We build gantry loaders that feed CNC lathes. We need a pneumatic 45-degree swivel head with two three-jaw grippers, so that one visit to the chuck takes out the finished part and puts in the blank.

1. Quantity: 300 a year. Price class: upper middle; a stopped lathe costs more than a good head.
2. A half turn makes the grippers change places, one level towards the chuck and one upright, in 0.4 s at 6 bar. Each end angle can be set by 2 degrees either way.
3. Payload 2 kg in each gripper. At 6 bar the three jaws together grip with at least 900 N. Each jaw travels at least 3.5 mm.
4. The swivel gives at least 11 N·m at 6 bar and bears 750 N along its axis.
5. At rest, the jaw face is at most 200 mm from the mounting face. The swept circle, without fingers, is at most 230 mm. Mass: at most 7 kg.
6. Our arm has an upright pad with four M6 screws from behind, 72 mm across by 40 mm high, and two 6 mm dowels 72 mm apart at mid-height. The pad ends 40 mm above the pattern's centre. Above that, 35 mm behind its plane is free.
7. Our fingers use two M5 screws 16 mm apart, with 7 mm centring sleeves that enter 2 mm.
8. Air is 3 to 7 bar through 4 mm tube, from valves on the loader. No hose may move with the grippers.
9. Our inductive switches (8 mm plain barrel, 3 mm lead) must sense both swing ends, and open and shut on each gripper.
10. Coolant and chips are constant. Duty is half a million part changes a year, with greasing at most once a year.
11. A gripper can be exchanged without opening the swivel drive.
12. The maker should have a general machine shop, with suppliers for castings, sheet metal, plastics, grinding, heat treatment and plating.

**Design reasoning**

**What a swing asks for**

1. *Torque.* The worst static case is one loaded gripper and one empty. With the work's centre 15 mm beyond the jaws, it lies 79.5 mm from the swivel axis: 2 × 9.81 × 0.0795 × sin 45° = 1.1 N·m. I estimate the inertia with both payloads at 0.033 kg·m². Half a turn in 0.4 s at steady acceleration needs 39 rad/s², or 1.3 N·m. The 11 N·m in the brief therefore sizes the drive.
2. *Energy.* The head then arrives at 15.7 rad/s with ½ × 0.033 × 15.7² = 4.1 J. Something other than the end stop must absorb that.

**Keeping the jaws close to the arm**

3. *Layout.* Both gripper axes meet the swivel axis in one point. Each gripper's seat is 47 mm from it. Towards the ridge a gripper reaches 44.3 mm, port plugs included, so neither overhangs the other's seat. The mounting face is 78 mm from the point, and the jaws stand 50.5 mm above their seat: 78 + 47 + 50.5 = 175.5 mm.
4. *Overhang.* The inclined drive passes behind the mounting plane just above the pad, by 24 mm, or 28 mm with its adjusters screwed out. A bracket 28 mm longer would avoid this but put the jaws at 203.5 mm, over the limit. I use the free space instead.

**Turning and stopping the head**

5. *Two racks, one pinion.* Two 32 mm pistons lie side by side. Each gives 0.9 × 804 mm² × 0.6 N/mm² = 434 N at 6 bar. On a 14 mm pitch radius that makes 2 × 434 × 0.014 = 12.2 N·m. A single rack would need a 43 mm bore for 11 N·m. The housing would be 11 mm deeper, the whole driving force would push the pinion sideways, and one damper would sit at the low end. With two racks both dampers sit on the upper cover.
6. *Air to the racks.* Galleries and crossing drillings join diagonally opposite bore ends, so both pistons push together from two ports.
7. *Dampers.* An M14 damper with 7 mm stroke sits in each M20 × 1.5 adjuster and works over the last 6 mm. It absorbs 868 N × 6 mm = 5.2 J from the air plus 4.1 J of motion, 9.3 J of its 15 J. The mean force is about 1.6 kN. At 7 bar these rise to 10.2 J and 1.7 kN. The damper's maker must still confirm its peak force, and that it suits an effective mass of 2 × 9.3 / 0.22² = 384 kg. Unthrottled, the air could add some 33 J before the damper is reached, so exhaust throttles on the loader must hold the swing to 0.4 s.
8. *Teeth.* At 6 bar, less the piston's own push, one mesh carries about 1,150 N. With module 1 and a 13 mm face, the root sees 1,150 / (13 × 1 × 0.35) = 250 MPa. Induction-hardened 42CrMo4 endures about 500 MPa. The flank governs, with about 850 of 1,150 MPa. Both sums use the damper's mean force and must be redone with its peak before release.
9. *End angles.* M5 screws in two steel arms meet a steel post at 80 mm radius. At 7 bar the load is 14.2 / 0.08 = 177 N. One turn moves the end by 0.57°. The piston is still 1 mm from its adjuster, so the post sets the position.
10. *Bearings.* A 35 × 47 × 7 bearing sits under the head and a 25 × 37 × 7 at the tail, with the pinion between them. A ground set ring and a circlip take out end play. An outward pull of 750 N puts 18 MPa on the circlip groove's wall (42.6 mm²).

**Air and leads across a turning joint**

11. *Air.* Hoses may not move, so air passes through four ring grooves on the shaft's tail, between five seals in the bracket. Boring this distributor in the bracket saves a separate block. The seals stay in the bracket, and the shaft's groove edges are eased because they pass the seals at assembly.
12. *Leads.* Four 3 mm leads pack into a 7.3 mm circle, so the shaft has an 8 mm bore. They run behind a clear hood, into a channel in the ridge and down two 45° ramps. The bore is open at the bracket's lowest corner, where coolant also drains.

**Gripping hard in a short body**

13. *Piston and wedge.* A 52 mm piston pulls a wedge whose three hooks draw the jaws in. It gives 0.9 × (2,124 − 154) mm² × 0.6 = 1,064 N. At 35° and friction of 0.15, the jaws get 1,064 / tan 43.5° − 0.15 × 1,064 = 960 N. A 50 mm bore would give 880 N and miss.
14. *Stroke.* A 5.7 mm piston stroke × tan 35° = 3.99 mm. Play in the hooks takes about 0.25 mm of it. A 20° wedge would grip harder but move the jaws only 2.1 mm.
15. *Guides.* Ground steel jaws slide in T-slots of the hard-anodised body. Their wings reach in past the slanted face, under the hook's pull, so that they don't tip and lock.
16. *Sensing.* One flag on the head serves both swing switches, on opposite flanks of the housing. On two jaws of each gripper, a screw sets a small steel cam over a switch. Acetal clamps hold the barrels through rubber cushions.

**Making 300 a year**

- Every piece made in the shop is cut from bar, tube, plate or sheet; I don't expect casting tools to pay at this volume.
- Bracket, housing, covers, head and gripper bodies: milled 6061-T6, anodised. The housing and gripper bodies are hard anodised and their bores polished, as seals run there. Slanted drillings need jigs, and those in the housing need spot faces square to the drill.
- Racks, pinion shaft, wedges and jaws: 42CrMo4, turned or milled, induction hardened; shaft seats, wedge stems and jaw guides are ground.
- Arms, post, flag, lock nuts and switch cams: C45, nickel plated against coolant. Set ring: C45, turned and ground.
- Adjusters: turned stainless steel. Cam blocks: milled stainless steel. Switch clamps: milled acetal.
- Gripper pistons: turned 6061. Centre lids: laser-cut stainless. Hood: PET, laser-cut and bent hot.
- Bought: bearings, dampers, seals, guide bands, thread sealing washers, circlip, rubber cushions, fittings, plugs, dowels, screws, the hood screws' washers and the stop screws' nuts.

**Order of assembly**

1. Slide the sealed racks into the housing. The bores are widened round the pinion's window so that the seals pass its edge unharmed.
2. Screw on both covers over their rings.
3. Press the main bearing on to the shaft by its inner ring. Push the racks on to opposite covers and insert the shaft with its dowel at the timing spot.
4. Fit tail bearing, set ring and circlip, then post, adjusters, sealing washers and lock nuts.
5. Fit the distributor's seals in the bracket and bolt it to the drive with two M8 screws.
6. Fit arms, stop screws and flag to the head, as the arms' screws go in from below. Then screw the head to the shaft.
7. Build each gripper on the bench: jaws, wedge, piston, covers. Mount it with three screws, then fit the hood.
8. Set stops and dampers, and test for leaks.

**Check against the brief**

- Volume: met by the processes chosen. Price: not costed.
- Half turn in 0.4 s: to be tested; torque and damper energy allow it.
- End angles ±2°: met; 4.1° outward, 2.9° inward.
- Payload 2 kg: met for torque, 2.4 of 12.2 N·m, and for damper energy, 9.3 of 15 J with the swing throttled to 0.4 s; the damper's effective mass is open; grip with the buyer's fingers to be tested.
- Grip 900 N: 960 N calculated; to be tested, as it depends on friction.
- Jaw travel 3.5 mm: met, about 3.7 mm after play.
- Torque 11 N·m: 12.2 N·m calculated with 10 % lost to friction; it holds up to a loss of 18 %. The drag of the five rotary seals isn't in the sum and must be measured.
- Axial 750 N: missed outward by calculation. An outward pull rests on the thin tail bearing, the weakest link: a quarter of its static 2.6 kN or so allows 650 N. It must give way to a stronger one before release. Inward, the main bearing allows 850 N by the same rule; to be tested.
- Jaw face 200 mm: met, 175.5 mm. Swept circle 230 mm: met, 203 mm with jaws open.
- Mass 7 kg: met by estimate, 5.7 kg; a rough sum of the pieces gives 6.2 kg. Weigh the first unit.
- Arm pad: met; M6 at 72 × 40 mm, 6 mm dowels 72 mm apart, and at most 28 of the free 35 mm used.
- Fingers: met; M5 16 mm apart, sleeve seats 7 mm wide and 2 mm deep.
- Air supply and fixed hoses: met; six 10 bar fittings for 4 mm tube, all on the fixed parts.
- Six switch positions: places met; switching points to be tested.
- Coolant, duty and yearly greasing: to be tested. I expect a million grips between greasings, with only the centre lid off.
- Gripper exchange: met; three screws, once its two switches are unclamped.

Besides the tail bearing, three weaknesses stay open. There is no grip spring or brake, so without air a part can fall and the head can swing; the loader needs check valves against loss of air. The buyer has yet to confirm these, the exhaust throttles and the switches' cable. Changing the distributor's seals means taking the unit off the arm. The gripper leads twist with every swing and need high-flex cable.

design.py (build123d, millimetres) builds the pieces and their assembly, and ends with product, the parts list, where each made piece names the folder of its shop programs. Its other words: bodies: what moves as one, the first standing still; joins: how the copies of a body hold; joints: a tree, each at 0 in the pose drawn; stops: copies that meet at the end of a range; couples: gears, screws, belts and cables; followers: pushed along until they touch; cables: drawn only; order: each copy with the way it comes from, and how far; show: about six seconds of the product at work; stands: false if it is held, hung or bolted down; mounted: what a wall, door or bench holds; part_of: the larger machine; yearly: how many are made in a year; spec: the ratings, loads, sizes and flows of such a product; drives: what moves each axis; tools: tool points with their payload. Part 1 of 2:

FILE: design.py
"""Pneumatic 45 degree swivel head, size 32, with two three-jaw centric grippers, for loading lathes."""
import math
from functools import cache

from build123d import *
from build123d.build_common import LocationList


# ---- The whole. The drive's pieces have X along the housing, Z along the swivel axis, and their origin where the three axes meet.
INCLINE = 45
SWING = 180
SWUNG = 7
CENTRE_HEIGHT = 86
COARSE = {2: 0.4, 2.5: 0.45, 3: 0.5, 4: 0.7, 5: 0.8, 6: 1, 8: 1.25}  # ISO 261 pitches
CLEAR = {2: 2.2, 2.5: 2.9, 3: 3.4, 4: 4.5, 5: 5.5, 8: 9}  # ISO 273 clearance holes
SUNK_HEAD = 4.4  # counterbore for an M4 cap screw
LEAD, SMALL_LEAD = 0.5, 0.3  # lead-ins of seats and spigots
DOWEL_D, DOWEL_L, DOWEL_LEAD, DOWEL_IN = 4, 10, 0.63, 6  # ISO 8734
DOWEL_TIGHT, DOWEL_SLIP, DOWEL_REAM = 3.98, 4.02, 5.8  # reamers; the pin is driven home on the end of its reamed seat
AIR_D = 2.5  # cross drillings, shut by M3 plugs
PLUG_THREAD, PORT_THREAD = 4.5, 5.3  # depths of the M3 plug threads and of the M5 air ports
SEAL_RECESS, RING_SEAT_D = 0.8, 9.1  # the seat of a port ring of 7 x 1; as wide as that of an M5 screw's head
SWITCH_D, SWITCH_ROOM = 8, 8.2  # M8 barrel proximity switch, IEC 60947-5-2

# ---- Drive housing and its covers
HOUSING_L, HOUSING_W = 130, 98
HOUSING_TOP, HOUSING_BOTTOM = -3.5, -48.5
HOUSING_R, HOUSING_EDGE, COVER_EDGE = 10, 1, 0.8
BORE_D, BORE_Y, BORE_Z = 32, 26, -30
PINION_BORE = 30.5
RELIEF_D, RELIEF_X, RELIEF_ANGLE = 32.8, 11.6, 14  # each bore is widened round the pinion's window: a free seal, 32.5 across, passes its edge untouched
RELIEF_END = RELIEF_X + (RELIEF_D - BORE_D) / 2 / math.tan(math.radians(RELIEF_ANGLE))
MAIN_BEARING = (35, 47, 7)  # ISO 15 size 61807
TAIL_BEARING = (25, 37, 7)  # ISO 15 size 61805
BEARING_RELIEF_D, BEARING_RELIEF = 43, 1
PILOT_D, PILOT_END, PILOT_PLAY, PILOT_SEAT = 44, -52.5, 0.04, 4.5
PILOT_FLOOR = HOUSING_BOTTOM - PILOT_SEAT
GALLERY_D, GALLERY_Y, GALLERY_Z = 6, 36.5, -9.5
BRANCH_D, BRANCH_Y = 4, 6  # from each gallery, at 45 degrees, to the middle of the stop cover's end
BRANCH_SPOT_D, BRANCH_SPOT = 4.8, 3  # a spot face square to each branch; its mouth, 6.8 long, stays inside the port ring
BLEED_X = -35
SWITCH_Y = 47.5
CLAMP_PITCH, DRIVE_CLAMP_Z = 18, -19
BOLT_X, BOLT_SEAT, BOLT_ROOM = 36, -58.5, 14  # from the bracket's back and underside: on the bench, the drive comes off it with its head on
BRACKET_DOWEL = (-52, -12)
COVER_SCREW_Y = 44
SUNK_SCREWS = [(-COVER_SCREW_Y, -14), (COVER_SCREW_Y, -14), (0, -43)]
CORNER_SCREWS = [(-COVER_SCREW_Y, -44), (COVER_SCREW_Y, -44)]
NOTCH_R = 4.2
END_COVER_T, END_COVER_SEATS = 8.5, (4, 3)  # thickness; what is left under the sunk and the corner screws
STOP_COVER_T, STOP_COVER_SEATS = 15.5, (10.5, 10.5)
RECESS_D, RECESS = 32.5, 2  # room for the pistons' ends; its floor is their last stop
BORE_RING, BORE_RING_SEAT = (33, 1.2), 0.9  # the covers are bolted metal to metal, and squeeze each ring by a quarter
BORE_RING_D = BORE_RING[0] + 2 * BORE_RING[1]
END_AIR_Z, END_AIR_LOW = 4, -25  # plane and lower end of the end cover's drillings
STOP_AIR_Z = 7.5
CROSSING_Z, CROSSING_END, CROSSING_SUNK = (3.6, 7.5), 11.5, 2.5  # two drillings pass each other in the stop cover, each from a branch to the opposite bore
SWIVEL_PORTS = (-21, -31)
PORT_FEED_Y = 40

# ---- Rack and pinion
MODULE, TEETH, PRESSURE_ANGLE, BACKLASH = 1, 28, 20, 0.06
PITCH_R = MODULE * TEETH / 2
RACK_RATIO = PITCH_R * math.pi / 180
RACK_TRAVEL = RACK_RATIO * SWING
RACK_GAPS, RACK_FLAT = 19, 70  # the flat's ends would meet the pinion's tips 1.9 past the end of the swing
RACK_PITCH_Y = BORE_Y - PITCH_R
PISTON_L, PISTON_D = 87, 31.8
OVERRUN = HOUSING_L / 2 + RECESS - (RACK_TRAVEL + PISTON_L) / 2  # from the end of the swing to the covers: 1.5, or 6 degrees
TIMING_R, TIMING_ANGLE = 29, 90 + OVERRUN / RACK_RATIO  # a spot on the housing: the shaft's dowel points at it while both racks stand on the covers
PISTON_SEAL_X, PISTON_SEAL_W, PISTON_SEAL_ROOT = 37.45, 2.7, 28.5
BAND_X, BAND_W, BAND_SLOT, BAND_ROOT = 41.1, 2.5, 2.6, 29
PISTON_HOLLOW_D, PISTON_HOLLOW = 16, 72
PINION_W = 13  # while a damper works, one mesh carries 1150 N: 250 MPa at the root and 850 on the flank, where the teeth endure 500 and 1150
PINION_FACES = (BORE_Z - PINION_W / 2, BORE_Z + PINION_W / 2)  # centred on the racks, which are free to roll; the hob runs out under the journal
FLANGE_D, FLANGE_TOP, FLANGE_BOTTOM, SHOULDER_D = 52, 10, -3, 38.5
JOURNAL_GRIP, FLANGE_PLAY = 0.01, 0.05  # k5 in both bearings; a slip fit in the head
CABLE_BORE = 8  # for four switch leads of 3
TAIL_D, TAIL_END, TAIL_LEAD, TAIL_LEAD_ANGLE = 24.8, -92, 1.5, 20  # ground: the rotary seals run on it
CIRCLIP_ROOT, CIRCLIP_T, CIRCLIP_SLOT = 23.9, 1.2, 1.3  # DIN 471
SET_RING = (25.1, 28.6, 1)  # ground at assembly until the shaft has no end play
CIRCLIP_Z = PILOT_END - SET_RING[2] - CIRCLIP_T  # the wall of the groove that takes the load
TAIL_SEAT_END = CIRCLIP_Z - 1.7
CIRCLIP_ROOM_D, CIRCLIP_FLOOR = 34, CIRCLIP_Z - 0.8  # the step round it keeps the tail bearing's outer ring in
DISTRIBUTOR_D, DISTRIBUTOR_LEAD = 25, 1.2  # the rotary distributor is bored in the bracket itself
STAGE, FIRST_STAGE = 7, -63  # its four stages
STAGES = [FIRST_STAGE - k * STAGE for k in range(4)]
ROTARY_SEALS = [FIRST_STAGE + STAGE / 2 - k * STAGE for k in range(5)]
ROTARY_SEAL_W, ROTARY_SEAL_D = 2, 27.4  # grooves in the bracket, so that no seal passes a port
AIR_GROOVE_W, AIR_GROOVE_ROOT, STAGE_HOLE = 2.2, 23.2, 2
AIR_GROOVE_EASE, AIR_GROOVE_ANGLE = 0.5, 30
SHAFT_AIR_R, SHAFT_AIR_ANGLES = 8.5, (45, 315, 225, 135)
HEAD_BOLTS, HEAD_BOLT_SEAT = (38, 18), 23.5
HEAD_DOWEL = (0, 19)
GRIPPER_PORTS = [(0, STAGES[0]), (-16, STAGES[0]), (-2, STAGES[2]), (-9, STAGES[3])]  # in the order of the stages that they feed
PORT_D = 3.4
LINK = (GRIPPER_PORTS[1][0], 8)  # the second port passes beside the bore; a link and a scallop lead it down to its stage
SCALLOP_D, SCALLOP_OFFSET = 22, 8
SCALLOP = tuple(Vector(LINK).normalized() * SCALLOP_OFFSET)[:2]

# ---- Stop post, and the adjusters that carry the dampers
POST_W, POST_T, POST_TOP, POST_FOOT, POST_CORNER, POST_SUNK = 20, 8.5, 7.5, -28, 2.5, 5
POST_SCREWS = [(0, -8), (0, -23)]
ADJUSTER_D, ADJUSTER_PITCH = 20, 1.5  # 11 of thread in the cover, for the damper's 1.6 kN; 5 of travel set the damped stroke from 6 down to 1
DAMPER_SPARE = 1  # the post takes the load this long before a piston meets its adjuster
ADJUSTER_X = (RACK_TRAVEL + PISTON_L) / 2 + DAMPER_SPARE
ADJUSTER_L, ADJUSTER_HEAD, ADJUSTER_AF = 35.5, 6, 13
LOCK_NUT_AF, LOCK_NUT_T = 24, 12
SEAL_WASHER_D, SEAL_WASHER_T, WASHER_SEAT_D, WASHER_SEAT = 28, 2, 28.3, 1.8  # sunk under the lock nut, it seals on the thread wherever that is set
NUT_SEAT = HOUSING_L / 2 + STOP_COVER_T - WASHER_SEAT + SEAL_WASHER_T - ADJUSTER_X
DAMPER_D, DAMPER_L, DAMPER_SUNK, DAMPER_STROKE = 14, 32, 1, 7
DAMPER_TAIL_D, DAMPER_TAIL, DAMPER_ROD_D, DAMPER_ROD_L = 12.6, 4, 4, 20  # the plain tail is screwed home on the floor of its hole

# ---- Bracket: X to the host face, Z up
HOST_X, BRACKET_BOTTOM = 78, -80
BRACKET_W, WEB_W, FLANGE_X = 96, 80, 59
FLANGE_ENDS = (-17, -70)
BRACKET_LAND, BRACKET_CORNER, POCKET_R = 1, 2, 5.5
HOST_Z, HOST_PATTERN = -35, (72, 40)

# ---- Head
SEAT = 47  # from where the axes meet to each gripper's seat
HEAD_W, CHEEK_W, HEAD_L, HEAD_D = 96, 88, 128, 144
LEDGE, LEDGE_EDGE, PAD_W, PAD_TOP, PAD_R = 15, 1.5, 19, 25, 4.2
RIDGE, RIDGE_W, RIDGE_STEP = 61, 76, 47.5
RIDGE_CHANNEL_W, RIDGE_CHANNEL_Z = 7, 51.5
RIDGE_NECK_W, RIDGE_NECK_L = 4.2, 14  # a keyhole section, which leaves the ridge screws their thread
RAMP_D, RAMP_Z = 6.8, 41  # two drillings at 45 degrees lead the switch leads from the channel into the bore, in bends of 12 radius
HOOD_T, HOOD_BEND, HOOD_STRIP = 1, 1, 8.6
HOOD_CORNERS = [(24, 42), (17, 34.5)]
HOOD_SCREW_X, HOOD_SCREW_Z = 6, 42
FLAG_W, FLAG_T, FLAG_TOP, FLAG_END, FLAG_CORNER, FLAG_SUNK, FLAG_SCREW_Z = 9.6, 8, 19.5, -2.5, 2.3, 1, 14
ARM_Y, ARM_W, ARM_T, ARM_TOP, ARM_END, ARM_CORNER = -30, 12, 8, 7.5, 84.5, 1.5
ARM_SCREWS = (16, 26)
STOP_X, STOP_SCREW_D, STOP_SCREW_L, THIN_NUT_AF, THIN_NUT_T = 80, 5, 35, 8, 2.5

# ---- Gripper: Z from the seat to the jaws, one jaw along X
JAW_ANGLES, SIDE_ANGLES, SENSED = (0, 120, 240), (60, 180, 300), (120, 240)
BODY_D, JAW_FLAT, SIDE_FLAT = 87, 39.5, 40.5
LIP, LIP_R, SHOULDER, DECK_TOP = 26, 1, 29, 47.5
DECK_FACE, DECK_EDGE = 41.5, 0.6
DECK_ARM = [(DECK_FACE, 20.3), (40.8, 21), (31, 21.5), (17, 26)]
MOUNT_R, MOUNT_NOTCH_D = 35, 11
GRIPPER_DOWEL_Y = 36
SLOT_FLOOR, SLOT_ROOF, SLOT_W, NECK_W, JAW_PLAY = 31, 41.5, 22.6, 12, 0.05
JAW_FOOT, WING_TOP, JAW_NECK, WING_W = SLOT_FLOOR + JAW_PLAY, SLOT_ROOF - JAW_PLAY, NECK_W - 2 * JAW_PLAY, SLOT_W - 0.4
HUB_D, HUB_ROOM_D, STEM_D, STEM_PLAY = 16, 20, 14, 0.06
CYLINDER_D, CYLINDER_TOP, CEILING, CEILING_D, STEM_BOSS_D = 52, 24.5, 27.5, 51, 22
STEM_SEAL_Z, STEM_SEAL_W, STEM_SEAL_D = 27.8, 2, 16.5
BASE_D, BASE_T, BASE_PLAY = 58, 4, 0.1
BASE_SEAL_D, BASE_SEAL_RECESS = 55.5, 1.2
EAR_R, EAR_W, EAR_ANGLES = 33, 9, (0, 140, 220)
PORT_X, PORT_Y, PORT_Z = -33.5, 8.5, 16
FEED_Z = (26, 7)  # where the air enters over and under the piston
GRIPPER_SWITCH_R, GRIPPER_CLAMP_Z = JAW_FLAT - SWITCH_D / 2, 19.5
FACE_HOLE_Y, FACE_HOLE_Z, FACE_HOLE_PITCH = 16, 38, 5.7
DECK_SPOT = (37, 13)  # blind holes on top of an arm
PURGE_HOLE = (5, 31.5)  # a plugged way for purge air at the root of one arm
LID_T = 2
LID_LOBE = [(15.5, 6.3), (22, 9), (22, 16)]
LID_SCREW, LID_HOLE_R, LID_HOLE_D = (20, 8.7), 19.5, 6
JAW_TOP, JAW_NOSE, JAW_NOSE_TOP, JAW_VALLEY = 50.5, 6.5, 47.3, 49
JAW_PADS, JAW_PAD_EDGE = (16, 26, 32), 0.4
TOE_GAP, TOE_CORNER = 13, 1.5  # the wings reach in past the slanted face, under the hook's pull, so that the jaw can't tip and lock
FINGER_HOLES, FINGER_SLEEVE = (21, 37), (7, 2)  # M5, with seats for 7 mm centring sleeves
CAM_Z, CAM_SCREW_Y, CAM_BLOCK = 34.3, 4.3, (12.4, 6.4, 3.5)
# The window clears the switch's whole face through the stroke, so the switch sees only its cam: half covered with the jaws at that
# cam's end of the stroke, and uncovered at the other. The first cam is for shut, the second for open.
CAM_WINDOW, CAM_WINDOW_W, CAM_WINDOW_DEPTH = (26, 39.5), 13, 6.4
CAM_W, CAM_H, CAM_L, CAM_SETTINGS = 8, 6, 4, (37, 29.5)
CAM_SCREW_L, CAM_SCREW_PROUD = 18, 0.5  # the block bears on the screw's end and locks it; slackened, it lets the screw be turned
WEDGE_ANGLE, WEDGE_STROKE, WEDGE_FOOT = 35, 5.7, 16.5
WEDGE_RATIO = math.tan(math.radians(WEDGE_ANGLE))
JAW_STROKE = WEDGE_STROKE * WEDGE_RATIO
HOOK_W, HOOK_NECK, HOOK_LIP, HOOK_DEPTH, HOOK_PLAY = 8, 4, 3, 6.5, 0.1
HOOK_SLOTS = (HOOK_NECK + 4 * HOOK_PLAY, HOOK_W + 4 * HOOK_PLAY)
WEDGE_BOTTOM, WEDGE_TOP, STEM_END = 31.2, 41.5, 16.8
DISC_D, DISC_BOTTOM, DISC_BOSS_D, DISC_SCREW_SEAT = 51.8, 9, 18, 9.5
DISC_TOP = CYLINDER_TOP - WEDGE_STROKE
DISC_SEAL_Z, DISC_SEAL_W, DISC_SEAL_ROOT = 14, 3.4, 47.6

# ---- Switch clamps: each bar is screwed down flat, clear of the barrel, and holds it by a rubber cushion with some 30 N
CLAMP_L, CLAMP_W, CLAMP_CORNER, CLAMP_EDGE, CLAMP_PLAY = 29, 11, 2, 0.5, 0.2
CUSHION_D, CUSHION_T, CUSHION_SEAT_D, CUSHION_SQUEEZE = 8, 2, 7.7, 0.5
GRIPPER_CLAMP = (3.5, 2, 0)  # thickness, depth of the counterbores, and how far the switch stands out of its groove
DRIVE_CLAMP = (7, 4, SWITCH_Y + SWITCH_D / 2 - HOUSING_W / 2)

# ---- Planes that several features share
UP = (Align.CENTER, Align.CENTER, Align.MIN)
DOWN = (Align.CENTER, Align.CENTER, Align.MAX)
SLOPE = Rot(0, -INCLINE, 0)
SEATS = [Rot(0, 0, turn) * Rot(0, INCLINE, 0) * Pos(0, 0, SEAT) for turn in (0, SWING)]
SEAT_SUM = SEAT / math.sin(math.radians(INCLINE))  # |x| + z on both seats
WEDGE_FACE = Pos(WEDGE_FOOT, 0, SLOT_FLOOR) * Rot(0, 90 - WEDGE_ANGLE, 0)  # Z points out of the wedge, X down its slope
HOLE_TABLE = []


def facing(angle, distance):
    """An upright face at that distance from the Z axis: X to the right as seen from outside, Y up."""
    return Rot(0, 0, angle) * Plane.YZ.offset(distance).location


def below(z=0):
    """A face that looks down; Y is reversed."""
    return Pos(0, 0, z) * Rot(180, 0, 0)


def polar(radius, angle):
    return radius * math.cos(math.radians(angle)), radius * math.sin(math.radians(angle))


def three_fold(half):
    """A closed outline from the points on one side of one jaw."""
    arm = [(x, -y) for x, y in reversed(half)] + list(half)
    return [Vector(p).rotate(Axis.Z, angle) for angle in JAW_ANGLES for p in arm]


class Drilling(BasePartObject):
    """A hole down -Z from each location, entered in the hole table. d is the thread's size if tap (its depth) is given.
    ream: depth of the reamed part; flat: no drill point, else point is its angle; lead: chamfer at the mouth."""

    def __init__(self, name, d, depth, tap=0, pitch=None, ream=0, flat=False, lead=0, point=140):
        pitch = pitch or (COARSE[d] if tap else 0)
        drill = round(d - pitch, 2) if tap else round(d - 0.2, 1) if ream else d
        sized = tap or ream
        rim = [(0, 0), (d / 2 + lead, 0)] + [(d / 2, -lead)] * bool(lead)
        step = [(d / 2, -sized), (drill / 2, -sized)] * bool(sized)
        floor = [(drill / 2, -depth), (0, -depth - (0 if flat else drill / 2 / math.tan(math.radians(point / 2))))]
        outline = Wire.make_polygon([(r, 0, z) for r, z in rim + step + floor])
        for place in LocationList._get_context().locations:
            HOLE_TABLE.append(dict(name=name, place=place, d=d, drill=drill, depth=depth, tap=tap, pitch=pitch, ream=ream, flat=flat, lead=lead))
        super().__init__(Solid.revolve(Face(outline), 360, Axis.Z), mode=Mode.SUBTRACT)


class Seat(BasePartObject):
    """A bored or milled round seat down -Z from each location, with a lead-in."""

    def __init__(self, d, depth, lead=LEAD):
        points = [(0, 0), (d / 2 + lead, 0)] + [(d / 2, -lead)] * bool(lead) + [(d / 2, -depth), (0, -depth)]
        super().__init__(Solid.revolve(Face(Wire.make_polygon([(r, 0, z) for r, z in points])), 360, Axis.Z), mode=Mode.SUBTRACT)


class Groove(BasePartObject):
    """A ring groove about Z between two diameters, centred on each location."""

    def __init__(self, inner, outer, width):
        points = [(inner / 2, 0, -width / 2), (outer / 2, 0, -width / 2), (outer / 2, 0, width / 2), (inner / 2, 0, width / 2)]
        super().__init__(Solid.revolve(Face(Wire.make_polygon(points)), 360, Axis.Z), mode=Mode.SUBTRACT)


class Undercut(BasePartObject):
    """A ring groove with sloping sides about Z, centred on each location, from the (diameter, z) points of its upper half."""

    def __init__(self, half):
        points = [(d / 2, 0, z) for d, z in half] + [(d / 2, 0, -z) for d, z in reversed(half)]
        super().__init__(Solid.revolve(Face(Wire.make_polygon(points)), 360, Axis.Z), mode=Mode.SUBTRACT)


def turned(points):
    """The half section of a round piece, from (diameter, z) points."""
    with BuildSketch(Plane.XZ) as half:
        Polygon(*[(d / 2, z) for d, z in points], align=None)
    return half.sketch


# =============================== Drive ===============================
def drive_section():
    """Across the housing and its covers."""
    with BuildSketch() as section:
        with Locations((0, HOUSING_TOP)):
            Rectangle(HOUSING_W, HOUSING_TOP - HOUSING_BOTTOM, align=(Align.CENTER, Align.MAX))
        fillet(section.vertices().group_by(Axis.Y)[-1], HOUSING_R)
        chamfer(section.vertices().group_by(Axis.Y)[0], HOUSING_EDGE)
    return section.sketch


def across(x, y):
    """A point of the drive's section and its mirror image."""
    return (-x, y), (x, y)


# The floors of the spot faces on which the two branches start.
BRANCHES = [Pos(HOUSING_L / 2, side * BRANCH_Y, GALLERY_Z) * facing(-side * 45, -BRANCH_SPOT) for side in (-1, 1)]


def make_drive_housing():
    with BuildPart() as housing:
        extrude(Plane.YZ * drive_section(), amount=HOUSING_L / 2, both=True)
        with Locations((0, 0, PILOT_END)):
            Cylinder((PILOT_D - PILOT_PLAY) / 2, HOUSING_BOTTOM - PILOT_END, align=UP)
        chamfer(housing.faces().sort_by(Axis.Z)[0].edges(), LEAD)
        with Locations(facing(0, HOUSING_L / 2), facing(180, HOUSING_L / 2)):
            with Locations(*across(BORE_Y, BORE_Z)):
                Seat(BORE_D, HOUSING_L / 2)
            with Locations(*across(GALLERY_Y, GALLERY_Z)):
                Drilling("air galleries", GALLERY_D, HOUSING_L / 2 + 1)
            with Locations(*SUNK_SCREWS, *CORNER_SCREWS):
                Drilling("cover screws", 4, 14, tap=11.5)
        with Locations(facing(0, 0)), Locations(*across(BORE_Y, BORE_Z)):
            Undercut([(BORE_D - 1, RELIEF_END), (BORE_D, RELIEF_END), (RELIEF_D, RELIEF_X)])
        with Locations(*BRANCHES):
            Cylinder(BRANCH_SPOT_D / 2, 2 * BRANCH_SPOT, align=UP, mode=Mode.SUBTRACT)
            Drilling("branches", BRANCH_D, (GALLERY_Y - BRANCH_Y) * math.sqrt(2) - BRANCH_SPOT, point=118)
        with Locations((*polar(TIMING_R, TIMING_ANGLE), HOUSING_TOP)):
            Drilling("timing spot", 2, 0.5)
        with Locations((0, 0, HOUSING_TOP)):
            Seat(MAIN_BEARING[1], MAIN_BEARING[2])
            Seat(BEARING_RELIEF_D, MAIN_BEARING[2] + BEARING_RELIEF, 0)
            Seat(PINION_BORE, HOUSING_TOP - PILOT_END, 0)
        with Locations(below(HOUSING_BOTTOM)), Locations(*across(BOLT_X, 0)):
            Drilling("bracket bolts", 8, 21, tap=17.5)
        with Locations(below(PILOT_END)):
            Seat(TAIL_BEARING[1], TAIL_BEARING[2])
        with Locations(Pos(*BRACKET_DOWEL) * below(HOUSING_BOTTOM)):
            Drilling("dowel", DOWEL_SLIP, 6, ream=5, lead=SMALL_LEAD)
        with BuildSketch(Plane.XY.offset(HOUSING_TOP)):  # switch grooves
            with Locations((0, -SWITCH_Y - SWITCH_D), (0, SWITCH_Y + SWITCH_D)):
                SlotCenterToCenter(2 * SWITCH_D, SWITCH_D, rotation=90)
        extrude(amount=HOUSING_BOTTOM - HOUSING_TOP, mode=Mode.SUBTRACT)
        with Locations(facing(-90, HOUSING_W / 2), facing(90, HOUSING_W / 2)), Locations(*across(CLAMP_PITCH / 2, DRIVE_CLAMP_Z)):
            Drilling("clamp screws", 4, 7.3, tap=6.2)
        with Locations(facing(-90, HOUSING_W / 2) * Pos(BLEED_X, GALLERY_Z)):
            Drilling("bleed seat", 4.2, 2.5, flat=True)
            Drilling("bleed hole", 3, HOUSING_W / 2 - GALLERY_Y - 1, tap=2.5 + PLUG_THREAD)
    return housing.part


def cover_notches():
    with BuildSketch() as notches:
        for x, y in CORNER_SCREWS:
            with Locations((x + math.copysign(10, x), y - 10)):
                RectangleRounded(20 + 2 * NOTCH_R, 20 + 2 * NOTCH_R, NOTCH_R)
    return notches.sketch


def inner_face(*points):
    return [Pos(x, y) * below() for x, y in points]


def cover_blank(thickness, seats):
    """What both covers share. The inner face lies on z = 0."""
    with BuildPart() as cover:
        extrude(drive_section(), amount=thickness)
        chamfer(cover.faces().sort_by(Axis.Z)[-1].edges(), COVER_EDGE)
        extrude(Plane.XY.offset(seats[1]) * cover_notches(), amount=thickness, mode=Mode.SUBTRACT)
        with Locations((0, 0, thickness)), Locations(*SUNK_SCREWS):
            Drilling("screw holes", CLEAR[4], thickness + 1)
            Drilling("screw heads", 7.5, thickness - seats[0], flat=True)
        with Locations((0, 0, seats[1])), Locations(*CORNER_SCREWS):
            Drilling("corner screw holes", CLEAR[4], seats[1] + 1)
        with Locations(*inner_face(*across(BORE_Y, BORE_Z))):
            Seat(RECESS_D, RECESS, 0)
            Seat(BORE_RING_D, BORE_RING_SEAT, 0)
        with Locations(*inner_face(*across(GALLERY_Y, GALLERY_Z))):
            Drilling("port ring seats", RING_SEAT_D, SEAL_RECESS, flat=True)
    return cover.part


def make_end_cover():
    blank = cover_blank(END_COVER_T, END_COVER_SEATS)
    with BuildPart() as cover:
        add(blank)
        with Locations(*inner_face(*across(GALLERY_Y, GALLERY_Z), *across(GALLERY_Y, END_AIR_LOW))):
            Drilling("air holes", 2.8, END_AIR_Z + 1.4)
        with Locations(facing(90, HOUSING_TOP)), Locations(*across(GALLERY_Y, END_AIR_Z)):
            Drilling("gallery to bore", 3, HOUSING_TOP - END_AIR_LOW, tap=PLUG_THREAD)
        with Locations(facing(0, HOUSING_W / 2) * Pos(END_AIR_LOW, END_AIR_Z)):
            Drilling("bleed hole", 3, HOUSING_W / 2 - GALLERY_Y, tap=PLUG_THREAD)
    return cover.part


def post_pocket():
    with BuildSketch() as pocket:
        with Locations((0, POST_FOOT - 0.1)):
            RectangleRounded(POST_W + 0.06, 30, 3.1, align=(Align.CENTER, Align.MIN))
    return pocket.sketch


# The mouths of the stop cover's two crossing drillings, in its top edge.
CROSSINGS = [Pos(side * (BRANCH_Y + HOUSING_TOP - GALLERY_Z), HOUSING_TOP, z) * facing(90 - side * 45, 0) for side, z in zip((-1, 1), CROSSING_Z)]


def make_stop_cover():
    """Port A feeds the far gallery, and by its branch the near bore; port B feeds the far bore, and by the other branch the near gallery."""
    blank, pocket = cover_blank(STOP_COVER_T, STOP_COVER_SEATS), post_pocket()
    run = BRANCH_Y + CROSSING_END
    with BuildPart() as cover:
        add(blank)
        extrude(Pos(0, 0, STOP_COVER_T - POST_SUNK) * pocket, amount=POST_SUNK, mode=Mode.SUBTRACT)
        with Locations((0, 0, STOP_COVER_T - POST_SUNK)), Locations(*POST_SCREWS):
            Drilling("post screws", 4, 8, tap=6.8)
        with Locations((0, 0, STOP_COVER_T)), Locations(*across(BORE_Y, BORE_Z)):
            Drilling("adjusters", ADJUSTER_D, STOP_COVER_T + 4, tap=STOP_COVER_T + 1.5, pitch=ADJUSTER_PITCH)
            Seat(WASHER_SEAT_D, WASHER_SEAT, SMALL_LEAD)
        with Locations(*inner_face(*across(BRANCH_Y, GALLERY_Z))):
            Drilling("port ring seats", RING_SEAT_D, SEAL_RECESS, flat=True)
        for side, z in zip((-1, 1), CROSSING_Z):
            with Locations(*inner_face((side * BRANCH_Y, GALLERY_Z), (-side * CROSSING_END, GALLERY_Z - run))):
                Drilling("holes to the crossings", 2.8, z + 1.5, flat=True)
        with Locations(*CROSSINGS):
            with Locations((0, 0, 2)):
                Drilling("mouths of the crossings", 3.3, 2 + CROSSING_SUNK, point=118)
            with Locations((0, 0, -CROSSING_SUNK)):
                Drilling("crossings", 3, (HOUSING_TOP - GALLERY_Z + run) * math.sqrt(2) - CROSSING_SUNK, tap=PLUG_THREAD, point=118)
        with Locations(*inner_face((GALLERY_Y, GALLERY_Z), (PORT_FEED_Y, SWIVEL_PORTS[1]))):
            Drilling("air holes", 2.8, STOP_AIR_Z + 1.5)
        with Locations(facing(90, HOUSING_TOP) * Pos(-GALLERY_Y, STOP_AIR_Z)):
            Drilling("port to gallery", 3, HOUSING_TOP - SWIVEL_PORTS[0], tap=PLUG_THREAD)
        with Locations(facing(0, HOUSING_W / 2) * Pos(SWIVEL_PORTS[0], STOP_AIR_Z)):
            Drilling("swivel port A", 5, HOUSING_W / 2 - GALLERY_Y, tap=PORT_THREAD)
        with Locations(facing(0, HOUSING_W / 2) * Pos(SWIVEL_PORTS[1], STOP_AIR_Z)):
            Drilling("swivel port B", 5, HOUSING_W / 2 - PORT_FEED_Y, tap=PORT_THREAD)
    return cover.part


def post_outline():
    with BuildSketch() as outline:
        with Locations((0, POST_FOOT)):
            Rectangle(POST_W, POST_TOP - POST_FOOT, align=(Align.CENTER, Align.MIN))
        chamfer(outline.vertices().group_by(Axis.Y)[0], POST_CORNER)
    return outline.sketch


def make_stop_post():
    with BuildPart() as post:
        extrude(post_outline(), amount=POST_T)
        with Locations((0, 0, POST_T)), Locations(*POST_SCREWS):
            Drilling("screw holes", CLEAR[4], POST_T + 0.5)
            Drilling("screw heads", 7.5, SUNK_HEAD - 0.2, flat=True)
    return post.part


def rack_piston_profile():
    end = PISTON_L / 2
    return [(PISTON_D - 2 * LEAD, end), (PISTON_D, end - LEAD), (PISTON_D, LEAD - end), (PISTON_D - 2 * LEAD, -end)]


def make_rack_piston():
    """Along Z, with the teeth toward +Y and the solid end, which meets the adjuster, at +Z."""
    lean = math.tan(math.radians(PRESSURE_ANGLE))
    gap = (math.pi * MODULE / 2 + BACKLASH) / 2
    with BuildPart() as piston:
        revolve(turned([(0, PISTON_L / 2), *rack_piston_profile(), (0, -PISTON_L / 2)]), Axis.Z)
        with Locations((0, 0, PISTON_SEAL_X), (0, 0, -PISTON_SEAL_X)):
            Groove(PISTON_SEAL_ROOT, BORE_D, PISTON_SEAL_W)
        with Locations((0, 0, BAND_X), (0, 0, -BAND_X)):
            Groove(BAND_ROOT, BORE_D, BAND_SLOT)
        with Locations(below(-PISTON_L / 2)):
            Drilling("lightening bore", PISTON_HOLLOW_D, PISTON_HOLLOW)
        with Locations((0, RACK_PITCH_Y + MODULE, 0)):
            Box(BORE_D, BORE_D, RACK_FLAT, align=(Align.CENTER, Align.MIN, Align.CENTER), mode=Mode.SUBTRACT)
        with BuildSketch(Plane.YZ):
            with Locations((RACK_PITCH_Y, 0)), GridLocations(0, math.pi * MODULE, 1, RACK_GAPS):
                root, tip = -1.25 * MODULE, 1.1 * MODULE
                Polygon((root, -gap - root * lean), (tip, -gap - tip * lean), (tip, gap + tip * lean), (root, gap + root * lean), align=None)
        extrude(amount=BORE_D / 2, both=True, mode=Mode.SUBTRACT)
    return piston.part


def tooth_gap():
    """One involute gap of the pinion, about the X axis."""
    alpha = math.radians(PRESSURE_ANGLE)
    base, root, tip = PITCH_R * math.cos(alpha), PITCH_R - 1.25 * MODULE, PITCH_R + 1.1 * MODULE
    involute = lambda r: math.tan(math.acos(base / r)) - math.acos(base / r)
    half = lambda r: math.degrees((math.pi * MODULE / 2 + BACKLASH) / (2 * PITCH_R) - involute(PITCH_R) + involute(r))
    flank = [polar(r, half(r)) for r in (base + (tip - base) * (k / 5) ** 1.5 for k in range(6))]
    foot = polar(root, half(base))
    with BuildSketch() as gap:
        with BuildLine():
            Line((root, 0), foot)
            Line(foot, flank[0])
            Spline(*flank)
            Line(flank[-1], (flank[-1][0], 0))
            mirror(about=Plane.XZ)
        make_face()
    return gap.sketch


def pinion_shaft_profile():
    """From the flange to the tail."""
    journal_end, tip = HOUSING_TOP - MAIN_BEARING[2], 2 * (PITCH_R + MODULE)
    lower, upper = PINION_FACES
    flange, journal, tail = FLANGE_D - FLANGE_PLAY, MAIN_BEARING[0] + JOURNAL_GRIP, TAIL_BEARING[0] + JOURNAL_GRIP
    nose = TAIL_D - 2 * TAIL_LEAD * math.tan(math.radians(TAIL_LEAD_ANGLE))
    return [(flange - 2 * LEAD, FLANGE_TOP), (flange, FLANGE_TOP - LEAD), (flange, FLANGE_BOTTOM), (SHOULDER_D, FLANGE_BOTTOM), (SHOULDER_D, HOUSING_TOP),
            (journal, HOUSING_TOP), (journal, journal_end + LEAD), (journal - 2 * LEAD, journal_end), (tail, journal_end), (tail, upper), (tip, upper),
            (tip, lower + LEAD), (tip - 2 * LEAD, lower), (tail, lower), (tail, TAIL_SEAT_END), (TAIL_D, TAIL_SEAT_END - 0.2), (TAIL_D, TAIL_END + TAIL_LEAD), (nose, TAIL_END)]


def air_groove():
    """The upper half of its section; the edge is eased for the seals that pass over it as the bracket goes on."""
    wall, eased = AIR_GROOVE_W / 2, TAIL_D - 2 * AIR_GROOVE_EASE * math.tan(math.radians(AIR_GROOVE_ANGLE))
    return [(TAIL_D + 1, wall + AIR_GROOVE_EASE), (TAIL_D, wall + AIR_GROOVE_EASE), (eased, wall), (AIR_GROOVE_ROOT, wall)]


def make_pinion_shaft():
    gap = tooth_gap()
    with BuildPart() as shaft:
        revolve(turned([(CABLE_BORE, FLANGE_TOP), *pinion_shaft_profile(), (CABLE_BORE, TAIL_END)]), Axis.Z)
        with Locations((0, 0, CIRCLIP_Z + CIRCLIP_SLOT / 2)):
            Groove(CIRCLIP_ROOT, FLANGE_D, CIRCLIP_SLOT)
        with Locations(*[(0, 0, z) for z in STAGES]):
            Undercut(air_groove())
        with BuildSketch(Plane.XY.offset(PINION_FACES[0])):
            with PolarLocations(0, TEETH, 180 / TEETH):
                add(gap)
        extrude(amount=PINION_FACES[1] - PINION_FACES[0], mode=Mode.SUBTRACT)
        with Locations((0, 0, FLANGE_TOP)):
            with PolarLocations(SHAFT_AIR_R, 4, SHAFT_AIR_ANGLES[0]):
                Drilling("air passages", 4.5, 53)
                Drilling("port ring seats", 7.2, SEAL_RECESS, flat=True)
            with GridLocations(*HEAD_BOLTS, 2, 2):
                Drilling("head bolts", 5, 10.5, tap=8)
            with Locations(HEAD_DOWEL):
                Drilling("dowel", DOWEL_TIGHT, DOWEL_IN + 2, ream=DOWEL_REAM, lead=SMALL_LEAD)
        with Locations(below(TAIL_END)):
            Seat(CABLE_BORE, 1)
            with PolarLocations(SHAFT_AIR_R, 4, SHAFT_AIR_ANGLES[0]):
                Drilling("air passages, plugged", 5, 49.5, tap=6.4)
        with Locations(*[facing(angle, AIR_GROOVE_ROOT / 2) * Pos(0, z) for angle, z in zip(SHAFT_AIR_ANGLES, STAGES)]):
            Drilling("stage holes", STAGE_HOLE, AIR_GROOVE_ROOT / 2 - SHAFT_AIR_R)
    return shaft.part


def make_set_ring():
    bore, outside, thickness = SET_RING
    with BuildPart() as ring:
        revolve(turned([(bore, 0), (outside, 0), (outside, thickness), (bore, thickness)]), Axis.Z)
    return ring.part


def adjuster_profile():
    """From the hexagon to the stop face, before the flats are milled."""
    corners, top = ADJUSTER_AF / math.cos(math.radians(30)) - 0.2, ADJUSTER_L + ADJUSTER_HEAD
    return [(ADJUSTER_AF - 0.4, top), (corners, top - 0.6), (corners, ADJUSTER_L), (ADJUSTER_D - 2, ADJUSTER_L), (ADJUSTER_D, ADJUSTER_L - 1), (ADJUSTER_D, 1), (ADJUSTER_D - 2, 0)]


def hexagon(across_flats):
    with BuildSketch() as shape:
        RegularPolygon(across_flats / 2, 6, major_radius=False)
    return shape.sketch


def make_adjuster():
    flats = hexagon(ADJUSTER_AF)
    with BuildPart() as adjuster:
        revolve(turned([(0, ADJUSTER_L + ADJUSTER_HEAD), *adjuster_profile(), (0, 0)]), Axis.Z)
        with BuildSketch(Plane.XY.offset(ADJUSTER_L)):
            Circle(ADJUSTER_D / 2)
            add(flats, mode=Mode.SUBTRACT)
        extrude(amount=ADJUSTER_HEAD, mode=Mode.SUBTRACT)
        with Locations(below()):
            Drilling("damper", DAMPER_D, DAMPER_SUNK + DAMPER_L, tap=DAMPER_SUNK + DAMPER_L - DAMPER_TAIL + 2, pitch=1, flat=True)
    return adjuster.part


def nut_profile(across_flats, high):
    """From one face over the corners to the other."""
    corners, edge = round(across_flats / math.cos(math.radians(30)) + 0.1, 1), 0.05 * across_flats
    return [(across_flats - 0.2, 0), (corners, edge), (corners, high - edge), (across_flats - 0.2, high)]


def hexagon_nut(d, across_flats, high):
    flats = hexagon(across_flats)
    with BuildPart() as nut:
        revolve(turned([(d, 0), *nut_profile(across_flats, high), (d, high)]), Axis.Z)
        extrude(flats, amount=high, mode=Mode.INTERSECT)
    return nut.part


def make_lock_nut():
    return hexagon_nut(ADJUSTER_D, LOCK_NUT_AF, LOCK_NUT_T)


def bracket_profile():
    drop = -HOUSING_BOTTOM / math.sin(math.radians(INCLINE))  # x - z on the slope
    toe, top = BRACKET_BOTTOM + drop + BRACKET_LAND, HOST_X - drop - BRACKET_LAND
    return [(toe, BRACKET_BOTTOM), (HOST_X - BRACKET_CORNER, BRACKET_BOTTOM), (HOST_X, BRACKET_BOTTOM + BRACKET_CORNER), (HOST_X, top), (HOST_X - BRACKET_LAND, top), (toe, BRACKET_BOTTOM + BRACKET_LAND)]


def bracket_pocket():
    upper, lower = FLANGE_ENDS
    with BuildSketch() as pocket:
        Polygon((FLANGE_X - 20, upper + 20), (-30, upper + 20), (-30, lower - 20), (FLANGE_X + 20, lower - 20), (FLANGE_X, lower), (FLANGE_X, upper), align=None)
        fillet([v for v in pocket.vertices() if abs(v.X - FLANGE_X) < 0.01], POCKET_R)
    return pocket.sketch


def flank(side, x, z, y=WEB_W / 2):
    """A point on the bracket's near (-1) or far (1) flank, given in the drive's coordinates."""
    return SLOPE * Pos(x, side * y, z) * Rot(-side * 90, 0, 0)


def port_depth(x):
    """From the flank into the distributor's bore, or to the middle if it passes beside it."""
    return WEB_W / 2 - math.sqrt(max(0, (DISTRIBUTOR_D / 2) ** 2 - (abs(x) + PORT_D / 2) ** 2))


BRACKET_CORNER_Z = (BRACKET_BOTTOM + BRACKET_CORNER - HOST_X) * math.sin(math.radians(INCLINE))  # along the swivel axis


def make_bracket():
    pocket = bracket_pocket()
    with BuildPart() as bracket:
        with BuildSketch(Plane.XZ):
            Polygon(*bracket_profile(), align=None)
        extrude(amount=BRACKET_W / 2, both=True)
        for side in (1, -1):
            extrude(Plane.XZ.offset(side * WEB_W / 2) * pocket, amount=BRACKET_W, dir=(0, -side, 0), mode=Mode.SUBTRACT)
        with Locations(SLOPE * Pos(0, 0, HOUSING_BOTTOM)):
            Seat(PILOT_D, PILOT_SEAT)
            with Locations(*across(BOLT_X, 0)):
                Drilling("housing bolts", CLEAR[8], HOUSING_BOTTOM - BOLT_SEAT + 1)
            with Locations(BRACKET_DOWEL):
                Drilling("dowel", DOWEL_TIGHT, DOWEL_IN + 2, ream=DOWEL_REAM, lead=SMALL_LEAD)
        with Locations(SLOPE * Pos(0, 0, PILOT_FLOOR)):
            Seat(CIRCLIP_ROOM_D, PILOT_FLOOR - CIRCLIP_FLOOR, 0)
            with Locations(LINK):
                Drilling("link's mouth", 6.5, PILOT_FLOOR - CIRCLIP_FLOOR, flat=True)
        with Locations(SLOPE * Pos(0, 0, CIRCLIP_FLOOR)):  # open at the lowest corner, where the switch leads leave and coolant drains
            Seat(DISTRIBUTOR_D, CIRCLIP_FLOOR - BRACKET_CORNER_Z + 1, DISTRIBUTOR_LEAD)
            with Locations(LINK):
                Drilling("link", 3, CIRCLIP_FLOOR - STAGES[1] + STAGE_HOLE, tap=PLUG_THREAD)
        with Locations(*[SLOPE * Pos(0, 0, z) for z in ROTARY_SEALS]):
            Groove(DISTRIBUTOR_D - 1, ROTARY_SEAL_D, ROTARY_SEAL_W)
        with BuildSketch(Plane(SLOPE * Pos(0, 0, STAGES[1]))):
            SlotCenterPoint(Vector(SCALLOP) / 2, SCALLOP, SCALLOP_D)
        extrude(amount=ROTARY_SEAL_W / 2, both=True, mode=Mode.SUBTRACT)
        with Locations(SLOPE * Pos(0, 0, BOLT_SEAT)), Locations(*across(BOLT_X, 0)):
            Cylinder(BOLT_ROOM / 2, BOLT_X, align=DOWN, mode=Mode.SUBTRACT)
        ports = [(1, x, z) for x, z in GRIPPER_PORTS] + [(-1, x, z) for x, z in GRIPPER_PORTS[:2]]
        for side, x, z in ports:
            with Locations(flank(side, x, z)):
                Drilling("air ports", 5, 8, tap=PORT_THREAD)
                Drilling("port drillings", PORT_D, port_depth(x))
        with Locations(facing(0, HOST_X) * Pos(0, HOST_Z)):  # host face
            with GridLocations(*HOST_PATTERN, 2, 2):
                Drilling("host screws", 6, 14.5, tap=12)
            with Locations(*across(HOST_PATTERN[0] / 2, 0)):
                Drilling("host dowels", 6, 11, ream=10, lead=SMALL_LEAD)
    return bracket.part


# =============================== Head ===============================
def head_profile():
    end = HEAD_L / 2
    return [(-end, 0), (end, 0), (end, SEAT_SUM - end), (SEAT_SUM - RIDGE, RIDGE), (RIDGE - SEAT_SUM, RIDGE), (-end, SEAT_SUM - end)]


def head_cheek():
    """What is milled off each side, above the ledge and round the flag's pad."""
    with BuildSketch() as cheek:
        with Locations((0, LEDGE)):
            Rectangle(HEAD_D, RIDGE, align=(Align.CENTER, Align.MIN))
            Rectangle(PAD_W, PAD_TOP - LEDGE, align=(Align.CENTER, Align.MIN), mode=Mode.SUBTRACT)
        fillet([v for v in cheek.vertices() if abs(v.X) < PAD_W], PAD_R)
    return cheek.sketch


def flag_pocket():
    with BuildSketch() as pocket:
        with Locations((0, FLAG_TOP + 0.1)):
            RectangleRounded(FLAG_W + 0.1, 2 * FLAG_TOP, 2.6, align=(Align.CENTER, Align.MAX))
    return pocket.sketch


def arm_slots():
    with BuildSketch() as slots:
        with Locations(*across(ARM_SCREWS[0] + HEAD_L / 4, ARM_Y)):
            SlotCenterToCenter(HEAD_L / 2, ARM_W + 0.1)
    return slots.sketch


def ridge_channel():
    """Seen from above."""
    with BuildSketch() as channel:
        Rectangle(RIDGE_NECK_W, HEAD_W)
        with Locations(*[(0, side * (RIDGE_NECK_L + HEAD_W) / 2) for side in (-1, 1)]):
            SlotCenterToCenter(HEAD_W, RIDGE_CHANNEL_W, rotation=90)
    return channel.sketch


def head_air_ways():
    """Where each passage leaves the shaft and where it reaches the floor of a port ring's seat."""
    port = (SEATS[0] * Pos(PORT_X, PORT_Y, -SEAL_RECESS)).position
    starts = [Vector(*polar(SHAFT_AIR_R, angle), FLANGE_TOP) for angle in SHAFT_AIR_ANGLES]
    return [(a, Vector(math.copysign(port.X, a.X), math.copysign(port.Y, a.Y), port.Z)) for a in starts]


def make_head():
    cheek, pocket, slots, channel = head_cheek(), flag_pocket(), arm_slots(), ridge_channel()
    with BuildPart() as head:
        with BuildSketch(Plane.XZ):
            Polygon(*head_profile(), align=None)
        extrude(amount=HEAD_W / 2, both=True)
        Cylinder(HEAD_D / 2, RIDGE, align=UP, mode=Mode.INTERSECT)
        for angle in (-90, 90):
            extrude(facing(angle, CHEEK_W / 2) * cheek, amount=HEAD_W, mode=Mode.SUBTRACT)
            extrude(facing(angle, HEAD_W / 2 - LEDGE_EDGE) * cheek, amount=LEDGE_EDGE, taper=-45, mode=Mode.SUBTRACT)
            with Locations(facing(angle, RIDGE_W / 2) * Pos(0, RIDGE_STEP)):  # cable way behind the hood
                Box(HEAD_L, RIDGE, HEAD_W, align=(Align.CENTER, Align.MIN, Align.MIN), mode=Mode.SUBTRACT)
            with Locations(facing(angle, CHEEK_W / 2)), Locations(*across(HOOD_SCREW_X, HOOD_SCREW_Z)):
                Drilling("hood screws", 2.5, 7, tap=5.5)
            with Locations(facing(angle, CHEEK_W / 2) * Pos(0, RIDGE_CHANNEL_Z)):
                Drilling("the channel's round floor", RIDGE_CHANNEL_W, CHEEK_W / 2 + 0.5)
        extrude(Pos(0, 0, RIDGE_CHANNEL_Z) * channel, amount=RIDGE, mode=Mode.SUBTRACT)
        extrude(facing(-90, HEAD_W / 2 - FLAG_SUNK) * pocket, amount=FLAG_T, mode=Mode.SUBTRACT)
        with Locations(facing(-90, HEAD_W / 2 - FLAG_SUNK) * Pos(0, FLAG_SCREW_Z)):
            Drilling("flag screw", 4, 10, tap=8)
        extrude(slots, amount=ARM_TOP, mode=Mode.SUBTRACT)
        with Locations(*[Pos(side * x, ARM_Y) * below(ARM_TOP) for side in (-1, 1) for x in ARM_SCREWS]):
            Drilling("arm screws", 4, 10.5, tap=8.2)
        with Locations(below()):
            Seat(FLANGE_D, FLANGE_TOP)
        with Locations(below(FLANGE_TOP)):
            Drilling("cable bore", CABLE_BORE, RIDGE_CHANNEL_Z - FLANGE_TOP)
            with GridLocations(*HEAD_BOLTS, 2, 2):
                Drilling("head bolts", CLEAR[5], HEAD_BOLT_SEAT - FLANGE_TOP + 1)
        ramp = (RIDGE - RAMP_Z) * math.sqrt(2)
        with Locations(*[Pos(0, 0, RAMP_Z) * Rot(side * 45, 0, 0) * Pos(0, 0, ramp) for side in (-1, 1)]):
            Drilling("ramps for the leads", RAMP_D, ramp - 1)
        with Locations(Pos(*HEAD_DOWEL) * below(FLANGE_TOP)):
            Drilling("dowel to the shaft", DOWEL_SLIP, 6, ream=5, lead=SMALL_LEAD)
        with Locations((0, 0, RIDGE)), GridLocations(*HEAD_BOLTS, 2, 2):
            Drilling("bolt heads", 10, RIDGE - HEAD_BOLT_SEAT, flat=True)
        for start, end in head_air_ways():
            with Locations(Plane(start, z_dir=start - end).location * Pos(0, 0, 0.5)):
                Drilling("air passages", 4.5, (end - start).length + 3.5)
        with Locations(*SEATS):
            with Locations(*[polar(MOUNT_R, angle) for angle in SIDE_ANGLES[::2]]):
                Drilling("gripper screws", 5, 14.5, tap=12.5)
            with Locations((-MOUNT_R, 0)):
                Drilling("gripper screw at the ridge", 5, 10.5, tap=9)
            with Locations((0, -GRIPPER_DOWEL_Y), (0, GRIPPER_DOWEL_Y)):
                Drilling("gripper dowels", DOWEL_TIGHT, DOWEL_IN + 2, ream=DOWEL_REAM, lead=SMALL_LEAD)
            with Locations((PORT_X, -PORT_Y), (PORT_X, PORT_Y)):
                Drilling("port ring seats", RING_SEAT_D, SEAL_RECESS, flat=True)
    return head.part


def hood_cheek():
    half = [(HOOD_STRIP / 2, RIDGE - HOOD_BEND), *HOOD_CORNERS]
    with BuildSketch() as cheek:
        Polygon(*[(-x, z) for x, z in half], *reversed(half), align=None)
        with Locations(*across(HOOD_SCREW_X, HOOD_SCREW_Z)):
            Circle(CLEAR[2.5] / 2, mode=Mode.SUBTRACT)
    return cheek.sketch


def make_cable_hood():
    cheek = hood_cheek()
    with BuildPart() as hood:
        with BuildSketch(Plane.YZ) as strip:
            with Locations((0, RIDGE - HOOD_BEND - 5)):
                RectangleRounded(CHEEK_W + 2 * HOOD_T, 10 + 2 * (HOOD_BEND + HOOD_T), HOOD_BEND + HOOD_T)
                RectangleRounded(CHEEK_W, 10 + 2 * HOOD_BEND, HOOD_BEND, mode=Mode.SUBTRACT)
            with Locations((0, RIDGE - HOOD_BEND)):
                Rectangle(HEAD_W, RIDGE, align=(Align.CENTER, Align.MAX), mode=Mode.SUBTRACT)
        extrude(amount=HOOD_STRIP / 2, both=True)
        for angle in (-90, 90):
            extrude(facing(angle, CHEEK_W / 2) * cheek, amount=HOOD_T)
    return hood.part


def chamfered_bar(length, width, corner):
    with BuildSketch() as bar:
        Rectangle(length, width)
        chamfer(bar.vertices(), corner)
    return bar.sketch


def flag_outline():
    return Pos(0, (FLAG_TOP + FLAG_END) / 2 - FLAG_SCREW_Z) * chamfered_bar(FLAG_W, FLAG_TOP - FLAG_END, FLAG_CORNER)


def make_flag():
    with BuildPart() as flag:
        extrude(flag_outline(), amount=FLAG_T)
        with Locations((0, 0, FLAG_T)):
            Drilling("screw hole", CLEAR[4], FLAG_T + 0.5)
            Drilling("screw head", 7.8, SUNK_HEAD, flat=True)
    return flag.part


def arm_outline():
    with BuildSketch() as outline:
        with Locations((ARM_SCREWS[0], 0)):
            Circle(ARM_W / 2)
            Rectangle(ARM_END - ARM_SCREWS[0], ARM_W, align=(Align.MIN, Align.CENTER))
    return outline.sketch


def make_stop_arm():
    with BuildPart() as arm:
        extrude(arm_outline(), amount=ARM_T)
        chamfer(arm.edges().filter_by(Axis.Y).group_by(Axis.X)[-1], ARM_CORNER)
        with Locations(below()), Locations(*[(x, 0) for x in ARM_SCREWS]):
            Drilling("screw holes", CLEAR[4], ARM_T + 0.5)
            Drilling("screw heads", 7.5, SUNK_HEAD, flat=True)
        with Locations(facing(-90, ARM_W / 2) * Pos(STOP_X, ARM_T / 2)):
            Drilling("stop screw", STOP_SCREW_D, ARM_W + 4, tap=ARM_W + 2)
    return arm.part

def cushion_seat(sizes):
    """Its depth in the back of a clamp."""
    return sizes[2] + CUSHION_T - CUSHION_SQUEEZE


def switch_clamp(sizes):
    """A bar that holds a barrel switch in its groove; it lies on z = 0."""
    thickness, sunk, proud = sizes
    with BuildPart() as clamp:
        extrude(chamfered_bar(CLAMP_L, CLAMP_W, CLAMP_CORNER), amount=thickness)
        chamfer(clamp.faces().sort_by(Axis.Z)[-1].edges(), CLAMP_EDGE)
        if proud:
            with Locations((0, 0, proud + CLAMP_PLAY - SWITCH_D / 2)):
                Cylinder(SWITCH_D / 2, 2 * CLAMP_W, rotation=(90, 0, 0), mode=Mode.SUBTRACT)
        with Locations(below()):
            Drilling("cushion's seat", CUSHION_SEAT_D, cushion_seat(sizes), flat=True)
        with Locations((0, 0, thickness)), Locations(*across(CLAMP_PITCH / 2, 0)):
            Drilling("screw holes", CLEAR[4], thickness + 0.5)
            Drilling("screw heads", 7.4, sunk, flat=True)
    return clamp.part


def make_drive_clamp():
    return switch_clamp(DRIVE_CLAMP)


def make_gripper_clamp():
    return switch_clamp(GRIPPER_CLAMP)


# =============================== Gripper ===============================
def body_outline(jaw_flat):
    with BuildSketch() as outline:
        Circle(BODY_D / 2)
        for start, flat in ((JAW_ANGLES[0], jaw_flat), (SIDE_ANGLES[0], SIDE_FLAT)):
            with PolarLocations(flat, 3, start):
                Rectangle(10, BODY_D, align=(Align.MIN, Align.CENTER), mode=Mode.SUBTRACT)
    return outline.sketch


def deck_outline():
    with BuildSketch() as deck:
        Polygon(*three_fold(DECK_ARM), align=None)
        with PolarLocations(MOUNT_R, 3, SIDE_ANGLES[0]):
            Circle(MOUNT_NOTCH_D / 2, mode=Mode.SUBTRACT)
    return deck.sketch


def base_outline(play):
    """The base cover with its three ears; with no play, its recess."""
    with BuildSketch() as base:
        Circle(BASE_D / 2 - play)
        for angle in EAR_ANGLES:
            SlotCenterPoint(polar(EAR_R - 5, angle), polar(EAR_R, angle), EAR_W - 2 * play)
        fillet([v for v in base.vertices() if abs(math.hypot(v.X, v.Y) - BASE_D / 2 + play) < 0.01 and any(math.dist((v.X, v.Y), polar(BASE_D / 2, a)) < EAR_W for a in EAR_ANGLES)], 3.2 + play)
    return base.sketch


def switch_grooves():
    with BuildSketch() as grooves:
        for angle in SENSED:
            SlotCenterPoint(polar(GRIPPER_SWITCH_R + 6, angle), polar(GRIPPER_SWITCH_R, angle), SWITCH_ROOM)
    return grooves.sketch


def jaw_ways(width):
    with BuildSketch() as ways:
        with PolarLocations(0, 3):
            Rectangle(BODY_D, width, align=(Align.MIN, Align.CENTER))
        Circle(HUB_ROOM_D / 2)
    return ways.sketch


def lid_screws():
    return [Rot(0, 0, angle) * Pos(LID_SCREW[0], side * LID_SCREW[1]) for angle in SIDE_ANGLES for side in (-1, 1)]


FLARE = math.degrees(math.atan2(DECK_ARM[2][0] - DECK_ARM[3][0], DECK_ARM[3][1] - DECK_ARM[2][1]))  # the way that the root of an arm faces
PURGE = Rot(0, 0, JAW_ANGLES[2]) * Pos(*DECK_ARM[2]) * facing(FLARE, 0) * Pos(*PURGE_HOLE)


def under_lip():
    """What is milled off under each jaw, seen along the flat."""
    with BuildSketch(Plane.XZ) as cut:
        with Locations((JAW_FLAT, LIP)):
            RectangleRounded(10, 2 * LIP, LIP_R, align=(Align.MIN, Align.MAX))
    return cut.sketch


def make_gripper_body():
    lip, flat, deck, recess = body_outline(DECK_FACE), under_lip(), deck_outline(), base_outline(0)
    slots, necks, grooves = jaw_ways(SLOT_W), jaw_ways(NECK_W), switch_grooves()
    with BuildPart() as body:
        extrude(lip, amount=SHOULDER)
        for angle in JAW_ANGLES:
            extrude(Rot(0, 0, angle) * flat, amount=BODY_D / 2, both=True, mode=Mode.SUBTRACT)
        extrude(Pos(0, 0, SHOULDER) * deck, amount=DECK_TOP - SHOULDER)
        chamfer(body.faces().sort_by(Axis.Z)[-1].edges(), DECK_EDGE)
        extrude(Pos(0, 0, SLOT_FLOOR) * slots, amount=SLOT_ROOF - SLOT_FLOOR, mode=Mode.SUBTRACT)  # T-slots
        extrude(Pos(0, 0, SLOT_FLOOR) * necks, amount=DECK_TOP, mode=Mode.SUBTRACT)
        extrude(recess, amount=BASE_T, mode=Mode.SUBTRACT)
        with Locations(below(BASE_T)):  # cylinder
            Seat(BASE_SEAL_D, BASE_SEAL_RECESS, 0)
            with Locations(*[polar(EAR_R, angle) for angle in EAR_ANGLES]):
                Drilling("base cover screws", 3, 8.5, tap=7)
        with Locations(below(BASE_T + BASE_SEAL_RECESS)):
            Seat(CYLINDER_D, CYLINDER_TOP - BASE_T - BASE_SEAL_RECESS, SMALL_LEAD)
        with Locations((0, 0, (CYLINDER_TOP + CEILING) / 2)):
            Groove(STEM_BOSS_D, CEILING_D, CEILING - CYLINDER_TOP)
        with Locations((0, 0, SLOT_FLOOR)):
            Seat(STEM_D, SLOT_FLOOR, SMALL_LEAD)
        with Locations((0, 0, STEM_SEAL_Z)):
            Groove(STEM_D - 1, STEM_SEAL_D, STEM_SEAL_W)
        extrude(grooves, amount=LIP, mode=Mode.SUBTRACT)
        with Locations(*[Pos(*polar(GRIPPER_SWITCH_R, angle)) * below(LIP) for angle in SENSED]):
            Drilling("switch holes", SWITCH_ROOM - 0.1, SLOT_FLOOR - LIP + 0.5)
        with Locations(*[facing(angle, JAW_FLAT) for angle in SENSED]), Locations(*across(CLAMP_PITCH / 2, GRIPPER_CLAMP_Z)):
            Drilling("clamp screws", 4, 9.5, tap=7.7, point=118)
        with Locations(below()):
            with PolarLocations(MOUNT_R, 3, SIDE_ANGLES[0]):
                Drilling("mounting holes", CLEAR[5], SHOULDER + 0.5)
            with Locations((0, -GRIPPER_DOWEL_Y), (0, GRIPPER_DOWEL_Y)):
                Drilling("dowels", DOWEL_SLIP, 6, ream=5, lead=SMALL_LEAD)
        for y, z in zip((PORT_Y, -PORT_Y), FEED_Z):  # the first port closes the jaws, the second opens them
            with Locations(Pos(PORT_X, y) * below()):
                Drilling("direct ports", AIR_D, max(z, PORT_Z) + 0.5)
            with Locations(facing(180, SIDE_FLAT) * Pos(-y, PORT_Z)):
                Drilling("side ports", 5, 8, tap=PORT_THREAD, point=118)
            with Locations(facing(180, SIDE_FLAT) * Pos(-y, z)):
                Drilling("cross drillings", 3, SIDE_FLAT - CYLINDER_D / 2 + 3.5, tap=PLUG_THREAD, point=118)
        with Locations(*[facing(angle, DECK_FACE) for angle in JAW_ANGLES]), Locations(*across(FACE_HOLE_Y, FACE_HOLE_Z)):
            Drilling("middle holes in the deck", 3, 4, point=118)
            with Locations((0, -FACE_HOLE_PITCH), (0, FACE_HOLE_PITCH)):
                Drilling("accessory threads", 3, 5.5, tap=4, point=118)
        with Locations(PURGE):
            Drilling("purge hole", 3, 12.5, tap=PLUG_THREAD, lead=SMALL_LEAD, point=118)
        with Locations((0, 0, DECK_TOP)):
            with Locations(*lid_screws()):
                Drilling("lid screws", 2.5, 6.5, tap=5)
            with PolarLocations(LID_HOLE_R, 3, SIDE_ANGLES[0]):
                Drilling("threads for a pressure piece", 5, 10, tap=8)
            with PolarLocations(0, 3), Locations((DECK_SPOT[0], -DECK_SPOT[1]), DECK_SPOT):
                Drilling("spots on the deck", 2, 1.5)
    return body.part


def cam_window():
    """Where the cam rides over the switch"""
    with BuildSketch() as window:
        with Locations((CAM_WINDOW[0], 0)):
            RectangleRounded(CAM_WINDOW[1] - CAM_WINDOW[0], CAM_WINDOW_W, 2.2, align=(Align.MIN, Align.CENTER))
    return window.sketch
